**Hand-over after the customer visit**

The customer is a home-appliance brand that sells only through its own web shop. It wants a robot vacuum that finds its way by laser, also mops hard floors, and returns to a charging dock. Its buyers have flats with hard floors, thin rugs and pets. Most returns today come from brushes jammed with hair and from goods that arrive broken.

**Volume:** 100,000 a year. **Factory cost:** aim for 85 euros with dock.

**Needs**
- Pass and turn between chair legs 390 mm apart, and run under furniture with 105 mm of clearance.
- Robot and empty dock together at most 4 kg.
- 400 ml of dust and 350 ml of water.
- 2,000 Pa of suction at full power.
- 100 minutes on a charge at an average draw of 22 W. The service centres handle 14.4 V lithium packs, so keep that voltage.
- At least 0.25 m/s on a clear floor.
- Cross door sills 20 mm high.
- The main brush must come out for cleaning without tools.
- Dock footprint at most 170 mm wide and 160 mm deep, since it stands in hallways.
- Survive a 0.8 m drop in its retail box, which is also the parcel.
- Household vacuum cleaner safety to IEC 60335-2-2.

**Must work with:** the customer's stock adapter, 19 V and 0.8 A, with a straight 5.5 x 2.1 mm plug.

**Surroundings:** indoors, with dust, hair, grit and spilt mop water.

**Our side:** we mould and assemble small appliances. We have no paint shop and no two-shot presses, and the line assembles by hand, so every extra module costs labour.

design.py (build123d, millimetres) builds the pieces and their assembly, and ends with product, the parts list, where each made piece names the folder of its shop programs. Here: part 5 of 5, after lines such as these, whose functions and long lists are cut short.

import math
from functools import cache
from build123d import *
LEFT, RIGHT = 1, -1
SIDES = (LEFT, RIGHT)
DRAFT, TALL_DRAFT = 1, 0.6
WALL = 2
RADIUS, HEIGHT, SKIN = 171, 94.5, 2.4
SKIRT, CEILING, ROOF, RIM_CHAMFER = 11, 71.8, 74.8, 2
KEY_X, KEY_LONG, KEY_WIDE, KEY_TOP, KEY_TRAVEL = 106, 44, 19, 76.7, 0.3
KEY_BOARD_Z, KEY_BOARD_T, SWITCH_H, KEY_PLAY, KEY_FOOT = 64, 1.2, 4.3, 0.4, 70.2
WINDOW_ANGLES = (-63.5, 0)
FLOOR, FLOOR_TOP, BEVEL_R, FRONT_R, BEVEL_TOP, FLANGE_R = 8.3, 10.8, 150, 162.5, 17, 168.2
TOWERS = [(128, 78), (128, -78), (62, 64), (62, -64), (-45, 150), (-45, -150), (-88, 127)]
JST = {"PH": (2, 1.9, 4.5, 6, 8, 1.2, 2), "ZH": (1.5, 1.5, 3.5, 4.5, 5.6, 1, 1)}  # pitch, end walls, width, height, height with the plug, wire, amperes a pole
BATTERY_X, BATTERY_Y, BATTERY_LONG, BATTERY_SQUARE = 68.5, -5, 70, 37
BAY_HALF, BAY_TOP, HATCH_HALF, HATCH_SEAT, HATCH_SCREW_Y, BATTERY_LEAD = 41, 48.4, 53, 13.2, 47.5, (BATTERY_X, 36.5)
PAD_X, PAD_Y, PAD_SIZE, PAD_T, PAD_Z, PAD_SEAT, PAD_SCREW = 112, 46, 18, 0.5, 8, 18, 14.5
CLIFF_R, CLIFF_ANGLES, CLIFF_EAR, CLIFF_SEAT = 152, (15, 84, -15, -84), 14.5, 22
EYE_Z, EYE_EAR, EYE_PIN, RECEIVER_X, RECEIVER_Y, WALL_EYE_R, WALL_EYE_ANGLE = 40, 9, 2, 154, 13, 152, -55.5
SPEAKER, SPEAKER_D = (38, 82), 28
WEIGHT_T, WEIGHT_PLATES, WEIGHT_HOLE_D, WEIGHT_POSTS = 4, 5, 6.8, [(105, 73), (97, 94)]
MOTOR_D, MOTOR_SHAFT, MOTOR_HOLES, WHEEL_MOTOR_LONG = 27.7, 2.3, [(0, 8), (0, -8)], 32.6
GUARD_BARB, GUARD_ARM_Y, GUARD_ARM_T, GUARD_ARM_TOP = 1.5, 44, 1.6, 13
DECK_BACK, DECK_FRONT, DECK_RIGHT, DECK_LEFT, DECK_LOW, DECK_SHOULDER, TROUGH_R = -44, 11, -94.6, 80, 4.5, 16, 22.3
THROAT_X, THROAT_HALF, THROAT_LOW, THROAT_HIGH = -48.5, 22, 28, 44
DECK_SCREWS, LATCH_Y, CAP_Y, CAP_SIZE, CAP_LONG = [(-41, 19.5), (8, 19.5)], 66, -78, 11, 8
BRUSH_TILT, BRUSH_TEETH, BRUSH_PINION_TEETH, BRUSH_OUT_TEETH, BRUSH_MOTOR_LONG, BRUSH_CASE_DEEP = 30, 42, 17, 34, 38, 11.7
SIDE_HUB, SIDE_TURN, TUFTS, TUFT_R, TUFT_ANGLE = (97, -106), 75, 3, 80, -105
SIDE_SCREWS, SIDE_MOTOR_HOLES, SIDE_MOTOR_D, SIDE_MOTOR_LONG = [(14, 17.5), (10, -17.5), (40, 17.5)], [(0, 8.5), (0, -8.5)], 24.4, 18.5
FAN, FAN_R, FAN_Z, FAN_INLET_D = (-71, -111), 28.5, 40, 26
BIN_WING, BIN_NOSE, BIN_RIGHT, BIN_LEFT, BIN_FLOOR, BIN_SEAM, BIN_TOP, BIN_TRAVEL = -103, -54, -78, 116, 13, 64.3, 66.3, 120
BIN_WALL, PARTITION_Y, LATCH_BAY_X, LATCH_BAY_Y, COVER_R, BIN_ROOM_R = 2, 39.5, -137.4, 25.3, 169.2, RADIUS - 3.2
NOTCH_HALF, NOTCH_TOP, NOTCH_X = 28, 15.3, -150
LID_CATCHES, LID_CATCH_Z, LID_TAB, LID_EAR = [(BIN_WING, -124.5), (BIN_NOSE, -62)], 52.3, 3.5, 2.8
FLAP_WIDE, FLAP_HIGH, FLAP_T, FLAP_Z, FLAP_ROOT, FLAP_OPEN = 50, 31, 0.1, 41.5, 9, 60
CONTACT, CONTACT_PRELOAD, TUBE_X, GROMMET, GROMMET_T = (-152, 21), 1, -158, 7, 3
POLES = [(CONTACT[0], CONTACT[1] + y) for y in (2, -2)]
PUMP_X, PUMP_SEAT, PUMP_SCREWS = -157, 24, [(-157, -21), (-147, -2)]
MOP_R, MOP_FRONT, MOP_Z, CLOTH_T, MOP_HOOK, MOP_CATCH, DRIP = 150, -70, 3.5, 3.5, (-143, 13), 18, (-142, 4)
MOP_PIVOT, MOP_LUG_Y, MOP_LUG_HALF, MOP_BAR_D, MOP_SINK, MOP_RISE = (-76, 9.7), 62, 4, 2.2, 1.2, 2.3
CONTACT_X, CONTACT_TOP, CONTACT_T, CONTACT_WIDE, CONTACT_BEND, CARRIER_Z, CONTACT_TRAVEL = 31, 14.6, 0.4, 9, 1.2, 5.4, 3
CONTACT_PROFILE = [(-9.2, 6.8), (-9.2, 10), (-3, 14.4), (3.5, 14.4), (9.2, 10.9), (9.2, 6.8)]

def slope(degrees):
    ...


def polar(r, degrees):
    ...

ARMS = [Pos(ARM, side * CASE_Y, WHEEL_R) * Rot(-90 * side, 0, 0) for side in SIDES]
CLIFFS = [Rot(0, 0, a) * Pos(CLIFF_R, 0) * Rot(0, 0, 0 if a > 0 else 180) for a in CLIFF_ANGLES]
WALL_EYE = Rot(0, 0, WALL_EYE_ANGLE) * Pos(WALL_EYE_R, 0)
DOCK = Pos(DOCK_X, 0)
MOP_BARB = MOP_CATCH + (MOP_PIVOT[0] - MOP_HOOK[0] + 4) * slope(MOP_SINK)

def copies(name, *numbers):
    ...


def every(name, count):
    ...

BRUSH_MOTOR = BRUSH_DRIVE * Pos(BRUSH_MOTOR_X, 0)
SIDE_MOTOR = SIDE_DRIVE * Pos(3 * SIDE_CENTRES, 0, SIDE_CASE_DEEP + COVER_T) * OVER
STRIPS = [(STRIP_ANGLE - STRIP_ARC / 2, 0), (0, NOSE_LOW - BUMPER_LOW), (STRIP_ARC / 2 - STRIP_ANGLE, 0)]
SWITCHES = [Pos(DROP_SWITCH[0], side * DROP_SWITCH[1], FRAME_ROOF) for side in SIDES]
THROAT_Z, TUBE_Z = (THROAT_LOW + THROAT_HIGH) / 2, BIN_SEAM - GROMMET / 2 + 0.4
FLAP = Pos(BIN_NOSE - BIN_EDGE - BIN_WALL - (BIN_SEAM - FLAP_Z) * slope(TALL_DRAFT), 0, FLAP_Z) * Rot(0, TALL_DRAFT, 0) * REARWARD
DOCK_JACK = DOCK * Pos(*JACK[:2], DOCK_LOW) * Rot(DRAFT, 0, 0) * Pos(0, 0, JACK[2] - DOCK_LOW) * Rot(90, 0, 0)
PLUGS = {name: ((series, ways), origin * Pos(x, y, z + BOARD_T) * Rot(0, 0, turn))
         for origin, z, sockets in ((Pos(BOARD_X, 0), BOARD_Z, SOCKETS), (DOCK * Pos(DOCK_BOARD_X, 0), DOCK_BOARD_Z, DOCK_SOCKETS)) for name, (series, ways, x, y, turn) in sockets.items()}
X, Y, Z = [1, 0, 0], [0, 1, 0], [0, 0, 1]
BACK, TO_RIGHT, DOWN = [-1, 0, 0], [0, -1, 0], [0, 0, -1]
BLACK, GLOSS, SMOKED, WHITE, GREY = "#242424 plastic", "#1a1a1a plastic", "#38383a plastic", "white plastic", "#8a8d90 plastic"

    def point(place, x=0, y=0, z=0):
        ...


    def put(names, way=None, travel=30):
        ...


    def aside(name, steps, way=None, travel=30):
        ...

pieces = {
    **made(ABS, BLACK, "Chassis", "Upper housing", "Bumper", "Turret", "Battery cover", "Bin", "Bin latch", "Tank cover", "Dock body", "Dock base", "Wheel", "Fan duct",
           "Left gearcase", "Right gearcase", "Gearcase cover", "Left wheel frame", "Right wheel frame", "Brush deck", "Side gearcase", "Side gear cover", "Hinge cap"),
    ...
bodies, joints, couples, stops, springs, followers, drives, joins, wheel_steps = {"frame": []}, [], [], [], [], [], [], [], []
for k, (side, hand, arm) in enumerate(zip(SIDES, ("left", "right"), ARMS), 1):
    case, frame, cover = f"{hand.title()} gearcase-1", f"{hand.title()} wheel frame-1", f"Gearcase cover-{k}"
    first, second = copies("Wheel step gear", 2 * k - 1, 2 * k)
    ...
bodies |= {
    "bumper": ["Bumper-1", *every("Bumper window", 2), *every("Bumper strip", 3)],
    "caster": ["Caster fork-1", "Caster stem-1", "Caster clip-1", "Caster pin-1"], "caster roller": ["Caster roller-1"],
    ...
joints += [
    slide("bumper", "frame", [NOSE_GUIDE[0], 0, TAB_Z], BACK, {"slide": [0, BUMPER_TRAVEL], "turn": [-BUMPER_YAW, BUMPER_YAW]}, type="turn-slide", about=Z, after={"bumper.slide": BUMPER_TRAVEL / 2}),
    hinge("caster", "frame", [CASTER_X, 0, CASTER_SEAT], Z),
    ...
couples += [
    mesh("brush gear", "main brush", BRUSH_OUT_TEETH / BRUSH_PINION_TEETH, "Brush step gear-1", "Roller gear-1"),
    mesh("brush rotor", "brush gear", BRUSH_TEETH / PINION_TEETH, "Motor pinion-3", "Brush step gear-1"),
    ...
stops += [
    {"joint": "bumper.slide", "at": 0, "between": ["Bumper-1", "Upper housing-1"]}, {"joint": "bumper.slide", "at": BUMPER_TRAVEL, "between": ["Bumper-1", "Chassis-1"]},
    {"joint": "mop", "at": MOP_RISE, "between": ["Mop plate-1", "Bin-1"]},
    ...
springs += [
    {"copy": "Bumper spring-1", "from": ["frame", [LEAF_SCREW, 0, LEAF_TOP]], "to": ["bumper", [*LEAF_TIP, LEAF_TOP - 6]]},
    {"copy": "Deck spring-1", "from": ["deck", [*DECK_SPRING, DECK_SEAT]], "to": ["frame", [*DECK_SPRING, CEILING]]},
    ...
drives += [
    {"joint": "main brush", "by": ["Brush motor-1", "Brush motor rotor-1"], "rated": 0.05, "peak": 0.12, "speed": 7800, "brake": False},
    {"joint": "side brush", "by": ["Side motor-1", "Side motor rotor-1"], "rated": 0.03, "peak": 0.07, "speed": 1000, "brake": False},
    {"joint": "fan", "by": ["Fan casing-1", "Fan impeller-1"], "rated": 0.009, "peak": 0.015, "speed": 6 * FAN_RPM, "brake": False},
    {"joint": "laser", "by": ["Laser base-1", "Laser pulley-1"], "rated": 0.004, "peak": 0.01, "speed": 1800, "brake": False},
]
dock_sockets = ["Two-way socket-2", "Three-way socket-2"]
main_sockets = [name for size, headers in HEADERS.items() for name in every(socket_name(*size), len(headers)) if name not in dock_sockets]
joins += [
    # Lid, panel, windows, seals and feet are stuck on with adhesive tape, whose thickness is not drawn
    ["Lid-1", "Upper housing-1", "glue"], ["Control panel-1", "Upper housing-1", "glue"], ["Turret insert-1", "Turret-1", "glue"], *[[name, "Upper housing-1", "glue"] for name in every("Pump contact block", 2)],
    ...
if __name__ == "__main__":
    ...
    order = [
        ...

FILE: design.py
        *[put(name, Z, 70) for name in every("Counterweight", 2 * WEIGHT_PLATES)], put(every("Weight washer", 4), Z, 50), put(every("Weight screw", 4), Z, 50),
        put("Bumper spring-1", Z, 50), put("Leaf screw-1", Z, 50), put("Speaker-1", Z, 70), put("Battery connector-1", Z, 25),
        *wheel_steps,
        *aside("brush deck", [
            put("Brush deck-1"), put("Throat seal-1", BACK, 10),
            *aside("brush drive", [put("Brush gearcase-1"), put("Roller gear bush-1", TO_RIGHT, 10), put("Brush gear pin-1", Y, 20), put(["Brush motor-1", "Brush motor rotor-1"], TO_RIGHT, 20),
                                   put(copies("Motor screw", 5, 6), Y, 20), put("Motor pinion-3", Y, 20)], Y, 50),
            put(every("Deck screw", 2), Y, 30), put("Roller gear-1", Y, 25), put("Brush step gear-1", Y, 25), put("Brush gear cover-1", Y, 20), put(every("Brush cover screw", 3), Y, 20),
        ], Z, 80),
        put(["Left wheel frame-1", "Right wheel frame-1"], Z, 50), put(every("Frame screw", 6), Z, 50), put(every("Wheel spring", 2), Z, 20), put("Deck spring-1", Z, 20),
        *[put([f"Drop switch-{k}", f"Drop switch plunger-{k}"], Z, 25) for k in (1, 2)], put(every("Switch screw", 2), Z, 20),
        *aside("side drive", [
            put("Side gearcase-1"), put("Side bush-1", DOWN, 10), put(every("Side gear pin", 2), Z, 20), put("Side shaft gear-1", Z, 30), put("Side step gear-2", Z, 20), put("Side step gear-1", Z, 20),
            *aside("side motor", [put("Side gear cover-1"), put(["Side motor-1", "Side motor rotor-1"], Z, 15), put(every("Side motor screw", 2), DOWN, 10), put("Side pinion-1", DOWN, 10)], Z, 20),
        ], Z, 70), put(every("Side drive screw", 3), Z, 50),
        put([*every("Dock receiver", 2), "Wall sensor-1"], Z, 40), put(every("Sensor screw", 3), Z, 40),
        put("Fan duct-1", Z, 60), put("Port seal-1", BACK, 10), put("Fan seal-1", Z, 40), put(["Fan casing-1", "Fan impeller-1"], Z, 40), put(every("Fan screw", 3), Z, 40),
        *aside("main board", [put("Main board-1"), put(every("Bumper sensor", 2) + main_sockets, Z, 10)], Z, 20), put(every("Board screw", 4), Z, 25),
        *aside("bumper", [put("Bumper-1"), *[put(f"Bumper window-{k}", [*polar(1, angle), 0], 15) for k, angle in enumerate(WINDOW_ANGLES, 1)],
                          *[put(f"Bumper strip-{k}", [*polar(1, angle), 0], 15) for k, (angle, _) in enumerate(STRIPS, 1)]], Z, 70),
        *aside("bin", [
            put("Bin-1"), put("Glide tape-1", X, 10), {"put": ["Throat flap-1"], "path": [[-5, 0, 0], [0, 0, 45]]}, *[put(name, Z, 60) for name in ("Pleated filter-1", "Filter foam-1", "Filter mesh-1", "Filter cover-1", "Water pump-1", "Tube grommet-1")], put(every("Pump screw", 2), Z, 50),
            *aside("latch", [put("Bin latch-1"), put("Latch spring-1", X, 35)], Z, 45), put("Tank cover-1", Z, 15), put(every("Pump contact pad", 2), Z, 10), put("Filler plug-1", Z, 15),
            *aside("dust lid", [put("Bin lid-1"), put("Lid seal-1", DOWN, 25)], Z, 25), put("Hinge cap-1", Z, 10),
            {"group": "mop", "steps": [put("Mop plate-1"), put(every("Mop spring", 2), Z, 10), put(every("Hook tape", 2), DOWN, 10), put("Mop cloth-1", DOWN, 10)]},
            {"put": ["@mop"], "turn": {"at": [MOP_PIVOT[0], 0, MOP_PIVOT[1]], "axis": Y, "angle": -13}, "path": [[4.5, 0, 0], [0, 0, -20]]},
        ], BACK, BIN_TRAVEL + 10),
        *aside("top", [
            put("Upper housing-1"), *aside("turret", [put("Turret-1"), put("Turret insert-1", Z, 10)], DOWN, 40),
            put(["Laser base-1", "Laser head-1", "Laser pulley-1", "Laser belt-1"], DOWN, 50), put(every("Laser screw", 4), DOWN, 25), put("Key-1", DOWN, 20),
            *aside("key board", [put("Key board-1"), *[put([f"Key switch-{k}", f"Key switch plunger-{k}"], Z, 10) for k in (1, 2)]], DOWN, 20), put(every("Key board screw", 2), DOWN, 20),
            *[put([f"Pump contact block-{k}", f"Pump contact leaf-{k}"], DOWN, 15) for k in (1, 2)], put("Lid-1", Z, 25), put("Control panel-1", Z, 25),
        ], Z, 80), put(every("Housing screw", len(TOWERS)), DOWN, 70),
        put("Battery-1", DOWN, 50), put("Battery cover-1", DOWN, 15), put(every("Battery cover screw", 2), DOWN, 20),
        {"group": "roller", "steps": [put("Roller tube-1"), {"put": ["Roller fins-1"], "in_place": "poured"}, put("Drive plug-1", Y, 15),
                                      *aside("idle end", [put("Idle plug-1"), *aside("idle cap", [put("Idle cap-1"), put("Idle bush-1", TO_RIGHT, 10)], TO_RIGHT, 15), put("Idle pin-1", TO_RIGHT, 15)], TO_RIGHT, 15)]},
        {"put": ["@roller"], "path": [[0, -5.6, 0], [0, 0, -45]]},
        *aside("guard", [put("Brush guard-1"), {"put": ["Scraper-1"], "path": [[2.5, 0, 0], [0, 0, -10]]}], DOWN, 35),
        *aside("side brush", [put("Side brush hub-1"), {"put": every("Bristle tuft", TUFTS), "in_place": "poured"}], DOWN, 15), put("Side brush screw-1", DOWN, 15),
        *aside("dock", [
            put("Dock base-1"), put(every("Dock foot", 4), DOWN, 10),
            {"put": ["Power jack-1"], "path": [[0, -14, -14 * slope(DRAFT)], [0, 0, -20]]}, put("Jack nut-1", [0, 1, slope(DRAFT)], 15),
            *aside("dock board", [put("Dock board-1"), put(dock_sockets, Z, 10)], Z, 30), put(every("Dock board screw", 2), Z, 30), put(every("Contact spring", 2), Z, 10),
            *[step for k in (1, 2) for step in aside(f"contact {k}", [put(f"Contact carrier-{k}"), put(f"Dock contact-{k}", Z, 15)], Z, 15)],
            *aside("dock shell", [put("Dock body-1"), put("Dock window-1", BACK, 30)], Z, 80), put(every("Dock ramp screw", 2), DOWN, 15), put(every("Dock tower screw", 2), DOWN, 70),
        ], Z, 30),
    ]

    def core(start, *points, end, d=1.2, finish="black plastic"):
        """A wire or tube from a plug, or from (body, point, direction), by the points of its way to its end."""
        if isinstance(start, str):
            (series, _), place = PLUGS[start]
            *_, mated, d, _ = JST[series]
            start = ("frame", point(place, z=mated), Z)
        way = [start[1], *points, end[1]]
        between = []
        for a, b, c in zip(way, way[1:], way[2:]):
            heading = Vector(c[0] - a[0], c[1] - a[1], 0 if b[2] >= max(a[2], c[2]) else c[2] - a[2]).normalized()
            between.append([start[0], list(b), [round(v, 2) for v in heading]])
        return {"d": d, "finish": finish, "through": [[start[0], list(start[1]), start[2]], *between, [end[0], list(end[1]), end[2]]]}

    def lead(*way, finish, **more):
        """The supply core and, in black beside it, the return."""
        # Signal cores run with these two and are not drawn
        pair = [core(*way, finish=finish, **more), core(*way, **more)]
        for cable, shift in zip(pair, (0.45, -0.45)):
            cable["through"] = [[body, [round(x + shift, 2), round(y + shift, 2), z], heading] for body, (x, y, z), heading in cable["through"]]
        return pair

    def mirrored(side, *points):
        return [(x, side * y, z) for x, y, z in points]

    def in_dock(*points):
        return [point(DOCK, *place) for place in points]

    # Rails. 14.4 V, 5.7 A at the sum of all peaks: from the battery, which has its own protection and thermistor, by three 2 A poles each way, a 6.3 A fuse and the main switch,
    # a transistor that the key closes and the controller holds. 5 V, 2 A: step-down converter, fed from that rail or from the dock. 3.3 V, 2 A: a second converter.
    # 3.3 V standby, for the key alone. 19 V, 0.8 A: from the adapter by the dock's jack, switch and contacts to the pads and the charger chip (16.8 V, 0.6 A).
    # Wheel motors (0.7 A peak) and brush motor (1.8 A peak): a DRV8870 bridge each, by the wheel and main brush leads; the wheel leads also carry the Hall encoders and the drop switches,
    # which stop the wheels when the robot is lifted. Side motor (0.4 A, read on a shunt), pump (0.1 A) and laser motor (0.1 A): a transistor each; the pump's circuit also tells that the bin is in.
    # Suction motor (1.6 A): its own driver, with PWM and speed lines. Laser: switched 5 V, and a serial line to the navigation computer.
    # Cliff, wall and dock sensors, light barriers and keys: 3.3 V, to the controller's inputs. Speaker: class D amplifier.
    # Each kind of lead has its own size of plug, with spare poles left empty. The leads of laser and keys have a loop
    HIGH, RED, BLUE, YELLOW = CEILING - 1.6, "red plastic", "blue plastic", "yellow plastic"
    cables = [
        *lead("battery", (72, 48, HIGH), (63, 47, 66), (59.5, 41, 59), end=("frame", (BATTERY_X - 7, BATTERY_LEAD[1], BAY_TOP + WALL + 1.2), DOWN), finish=RED),
        *lead(("frame", (*BATTERY_LEAD, BAY_TOP + WALL - 12), DOWN), (63, 37.5, 32), (55, 38, 25), (61, 38, 17), (76, 38, 16.5), (84, 38, 22), (80, 37, 28),
              end=("frame", (BATTERY_X + 4, BATTERY_Y + BATTERY_LONG / 2, 27), TO_RIGHT), finish=RED),
        *lead("main brush", (72, 58, HIGH), (52, 54, 66), (35, 47, 59), (26, 40.5, 51), end=("deck", point(BRUSH_MOTOR, MOTOR_D / 2 - 3, 0, -BRUSH_MOTOR_LONG - 1.6), DOWN), finish=RED),
        *lead("side brush", (110, -83, HIGH), (109, -91, 62), (106, -86, 53), end=("frame", point(SIDE_MOTOR, 3 - SIDE_MOTOR_D / 2, 0, -SIDE_MOTOR_LONG - 2), Y), finish=RED),
        *lead("fan", (72, -51, HIGH), (55, -56, 69), (44, -71, 66), (10, -84, 61), (-42, -88, 62), end=("frame", (FAN[0] + 13.5, FAN[1] + 13.5, FAN_Z + 22.5), [-1, -1, 0]), finish=BLUE),
        *lead("laser", (80, -22, HIGH), (92, -38, 69), (104, -50, 68), (99, -61, 68), (87, -53, 68), (78, -31, 66), (71, -24.5, 60), end=("frame", (61, -19.6, 59.8), [-1, 0.6, 0]), finish=BLUE),
        *lead("keys", (85, 17, HIGH), (89, 36, 69), (100, 58, 69), (112, 53, 69), (107, 42, 69), (93, 32, 68.5), (90.5, 14, 68.5), (92, 5, 69), end=("frame", (KEY_X - 9.5, 0, KEY_BOARD_Z + KEY_BOARD_T), [1, -0.5, -1]), finish=GREY),
        *lead("speaker", (83, 65, HIGH), (68, 73, 68), (48, 70, 59), (39, 70, 44), (38, 73, 28), end=("frame", (SPEAKER[0], SPEAKER[1] - 4, FLOOR_TOP + 6), DOWN), finish=YELLOW),
        core("charge", (139.5, 22.5, HIGH), (144.5, 26, 62), (139, 29, 48), (122, 32, 31), end=("frame", (PAD_X + 5, PAD_Y - PAD_SCREW, PAD_SEAT + PAD_T), DOWN), finish=RED),
        core("charge", (140, 20, HIGH), (144.5, 19, 61), (140, 8, 52), (136, -14, 48), (129, -30, 40), (120, -32, 29), end=("frame", (PAD_X + 5, PAD_SCREW - PAD_Y, PAD_SEAT + PAD_T), DOWN)),
        *lead("receivers", (140.5, -14, HIGH), (150, -13, 63), end=("frame", (RECEIVER_X, -RECEIVER_Y, EYE_Z + 10), DOWN), finish=GREY),
        *lead("receivers", (139, -10.5, HIGH), (149, 4, 65), end=("frame", (RECEIVER_X, RECEIVER_Y, EYE_Z + 10), DOWN), finish=GREY),
        *lead("receivers", (133.5, -19.5, HIGH), (125, -50, 69), (121, -72, 69), (110, -98, 67), (92, -120, 61), end=("frame", point(WALL_EYE, z=EYE_Z + 10), DOWN), finish=GREY),
        core(("bin", (-150, 50, BIN_FLOOR + 1.5), Z), (-153, 45, 40), (TUBE_X, 36, TUBE_Z - 2), (TUBE_X, LATCH_BAY_Y + 1, TUBE_Z), (-160, 21.5, 53), (-160, 21.5, 31),
             end=("bin", (PUMP_X - 3, 13, NOTCH_TOP + WALL + 5.5), TO_RIGHT), d=2.8, finish="clear"),
        core(("bin", (PUMP_X + 3, 13, NOTCH_TOP + WALL + 5.5), Y), (-149, 17, 28), (-143.5, 8, 28.5), end=("bin", (*DRIP, SKIRT), DOWN), d=2.8, finish="clear"),
        *lead("jack", *in_dock((128.5, 18, 56.5), (134, 26, 49), (131, 35, 20)), end=("frame", point(DOCK_JACK, z=-13), TO_RIGHT), finish=RED),
    ]
    for (x, y), shift, finish in zip(POLES, (0.5, -0.5), (YELLOW, BLACK)):
        way = [(82, 52.5, HIGH), (40, 52, 69.5), (-10, 47, 66.2), (-44, 35, 66.2), (-60, 29, 69), (-100, 21, HIGH)]
        cables += [
            core("pump", *[(a, b + shift, z) for a, b, z in way], end=("frame", (x + 18, y, BIN_TOP + 3.6), BACK), finish=finish),
            core(("bin", (x, y, BIN_TOP - 0.8), DOWN), (x - 1, y, 50), (-153 + shift, 21 + shift, 32), (-155 + shift, 15, 28), end=("bin", (PUMP_X + shift, 8, 27), TO_RIGHT), finish=finish),
        ]
    for k, (side, hand, arm) in enumerate(zip(SIDES, ("left", "right"), ARMS)):
        cables += [
            *lead(f"{hand} wheel", *mirrored(side, (90.5, 81, HIGH), (70, 79, 65), (53, 74, 53), (48, 73.5, 41)), end=(f"{hand} arm", point(arm, -10, 0, -WHEEL_MOTOR_LONG - 8), [0, side, 0]), finish=BLUE),
            *lead(f"{hand} wheel", *mirrored(side, (93, 85.5, HIGH), (76, 114, 68), (70, 133, 65)), end=("frame", point(SWITCHES[k], 6.4, 0, 3.5), BACK), finish=GREY),
            *lead(f"{hand} cliff", *mirrored(side, (123.5, 65, HIGH), (138, 61, 61), (145, 49, 42)), end=("frame", point(CLIFFS[2 * k], z=CLIFF_SEAT + 1.6), DOWN), finish=GREY),
            *lead(f"{hand} cliff", *mirrored(side, (117.5, 71.5, HIGH), (104, 102, 65), (82, 127, 60), (68, 142, 59), (51, 148, 56), (30, 150.5, 42)),
                 end=("frame", point(CLIFFS[2 * k + 1], z=CLIFF_SEAT + 1.6), DOWN), finish=GREY),
            core("contacts", *in_dock((128.5, -16, 56.5), (134, -16, 48), (125, -9, 31), *mirrored(side, (105, 14, 19), (96, 29, 8), (82, 44, 4.6), (48, PAD_Y, 4))),
                 end=(f"{hand} dock contact", point(DOCK, CONTACT_X + CONTACT_PROFILE[-1][0], side * PAD_Y, CONTACT_PROFILE[-1][1]), [-1, 0, 1]), finish=RED if side == LEFT else BLACK),
        ]

    product = {
        "name": "robot vacuum with laser navigation and charging dock",
        "yearly": 100000,
        "pieces": pieces, "bodies": bodies, "joins": joins, "joints": joints, "stops": stops, "couples": couples, "followers": followers, "springs": springs,
        "limbs": [
            *[{"name": f"{end} lid catch", "of": "Bin lid-1", "box": [[x - 0.4, y - 4.2, LID_CATCH_Z - LID_TAB - 4], [x + 2.9, y + 4.2, BIN_SEAM - 0.2]],
               "at": [x + 1.8, y, BIN_SEAM - 0.2], "axis": TO_RIGHT, "range": [0, 5]} for end, (x, y) in zip(("rear", "front"), LID_CATCHES)],
            *[{"name": f"{hand} guard latch", "of": "Brush guard-1", "box": [[DECK_FRONT - GUARD_BARB - 0.1, min(ys), DECK_LOW - WALL - 0.1], [DECK_FRONT + 3.1, max(ys), DECK_SHOULDER + 4]],
               "at": [DECK_FRONT + 0.9, ys[0], GUARD_ARM_TOP / 2], "axis": [0, 0, -side], "range": [0, 4.5]}
              for hand, side in zip(("left", "right"), SIDES) for ys in [(side * (GUARD_ARM_Y + 0.2), side * (LATCH_Y + 4.6))]],
            *[{"name": f"{hand} mop hook", "of": "Mop plate-1", "box": [[MOP_HOOK[0] - 4.2, side * MOP_HOOK[1] - 1.5, MOP_Z + WALL + 0.2], [MOP_HOOK[0] + 4.2, side * MOP_HOOK[1] + 1.5, MOP_BARB + 4]],
               "at": [MOP_HOOK[0], side * (MOP_HOOK[1] - 0.65), MOP_Z + WALL + 0.2], "axis": [side, 0, 0], "range": [0, 4]} for hand, side in zip(("left", "right"), SIDES)],
            {"name": "flap", "of": "Throat flap-1", "box": [[-FLAP_WIDE, -FLAP_ROOT, -1], [FLAP_WIDE, FLAP_HIGH, 1]], "at": point(FLAP, 0, -FLAP_ROOT, FLAP_T / 2), "axis": Y, "range": [0, FLAP_OPEN]},
        ],
        "bends": [[f"Pump contact leaf-{k}", other] for k in (1, 2) for other in (f"Pump contact pad-{k}", "Tank cover-1", "Bin lid-1")],
        "drives": drives, "cables": cables, "order": order,
        "rolls": {"along": X, "wheels": [["left wheel", "Tyre-1"], ["right wheel", "Tyre-2"], ["caster roller", "Caster roller-1"]]},
        "beside": ["Dock base-1"],  # the dock stands by itself, and shares the first body with the robot
        "tools": [{"on": "Bin-1", "at": [-110, 62, 38], "payload_kg": 0.4}],  # 350 ml of water, and 400 ml of dust at 50 g
        "show": [
            {"move": {"key": KEY_TRAVEL}, "seconds": 0.2}, {"move": {"key": 0, "laser": 360, "fan": 720}, "seconds": 0.6},
            {"move": {"roll": -160, "laser": 1080, "fan": 2160, "main brush": 1440, "side brush": 540}, "seconds": 2, "steady": True},
            {"move": {"roll": 80, "laser": 2160, "fan": 4320, "main brush": 3600, "side brush": 1440}, "seconds": 3, "steady": True},
        ],
        "spec": {"grams": 3500, "volts": 14.4, "watts": 22, "run_hours": 1.67, "size": [None, 2 * RADIUS, HEIGHT],
                 "flows": [{"of": "air", "in": [THROAT_X + 4, 0, THROAT_HIGH - 6], "out": [FAN[0] + 2, FAN[1] - 29, FAN_Z + 9], "open": {"flap": FLAP_OPEN}, "bore": 10}]},
    }
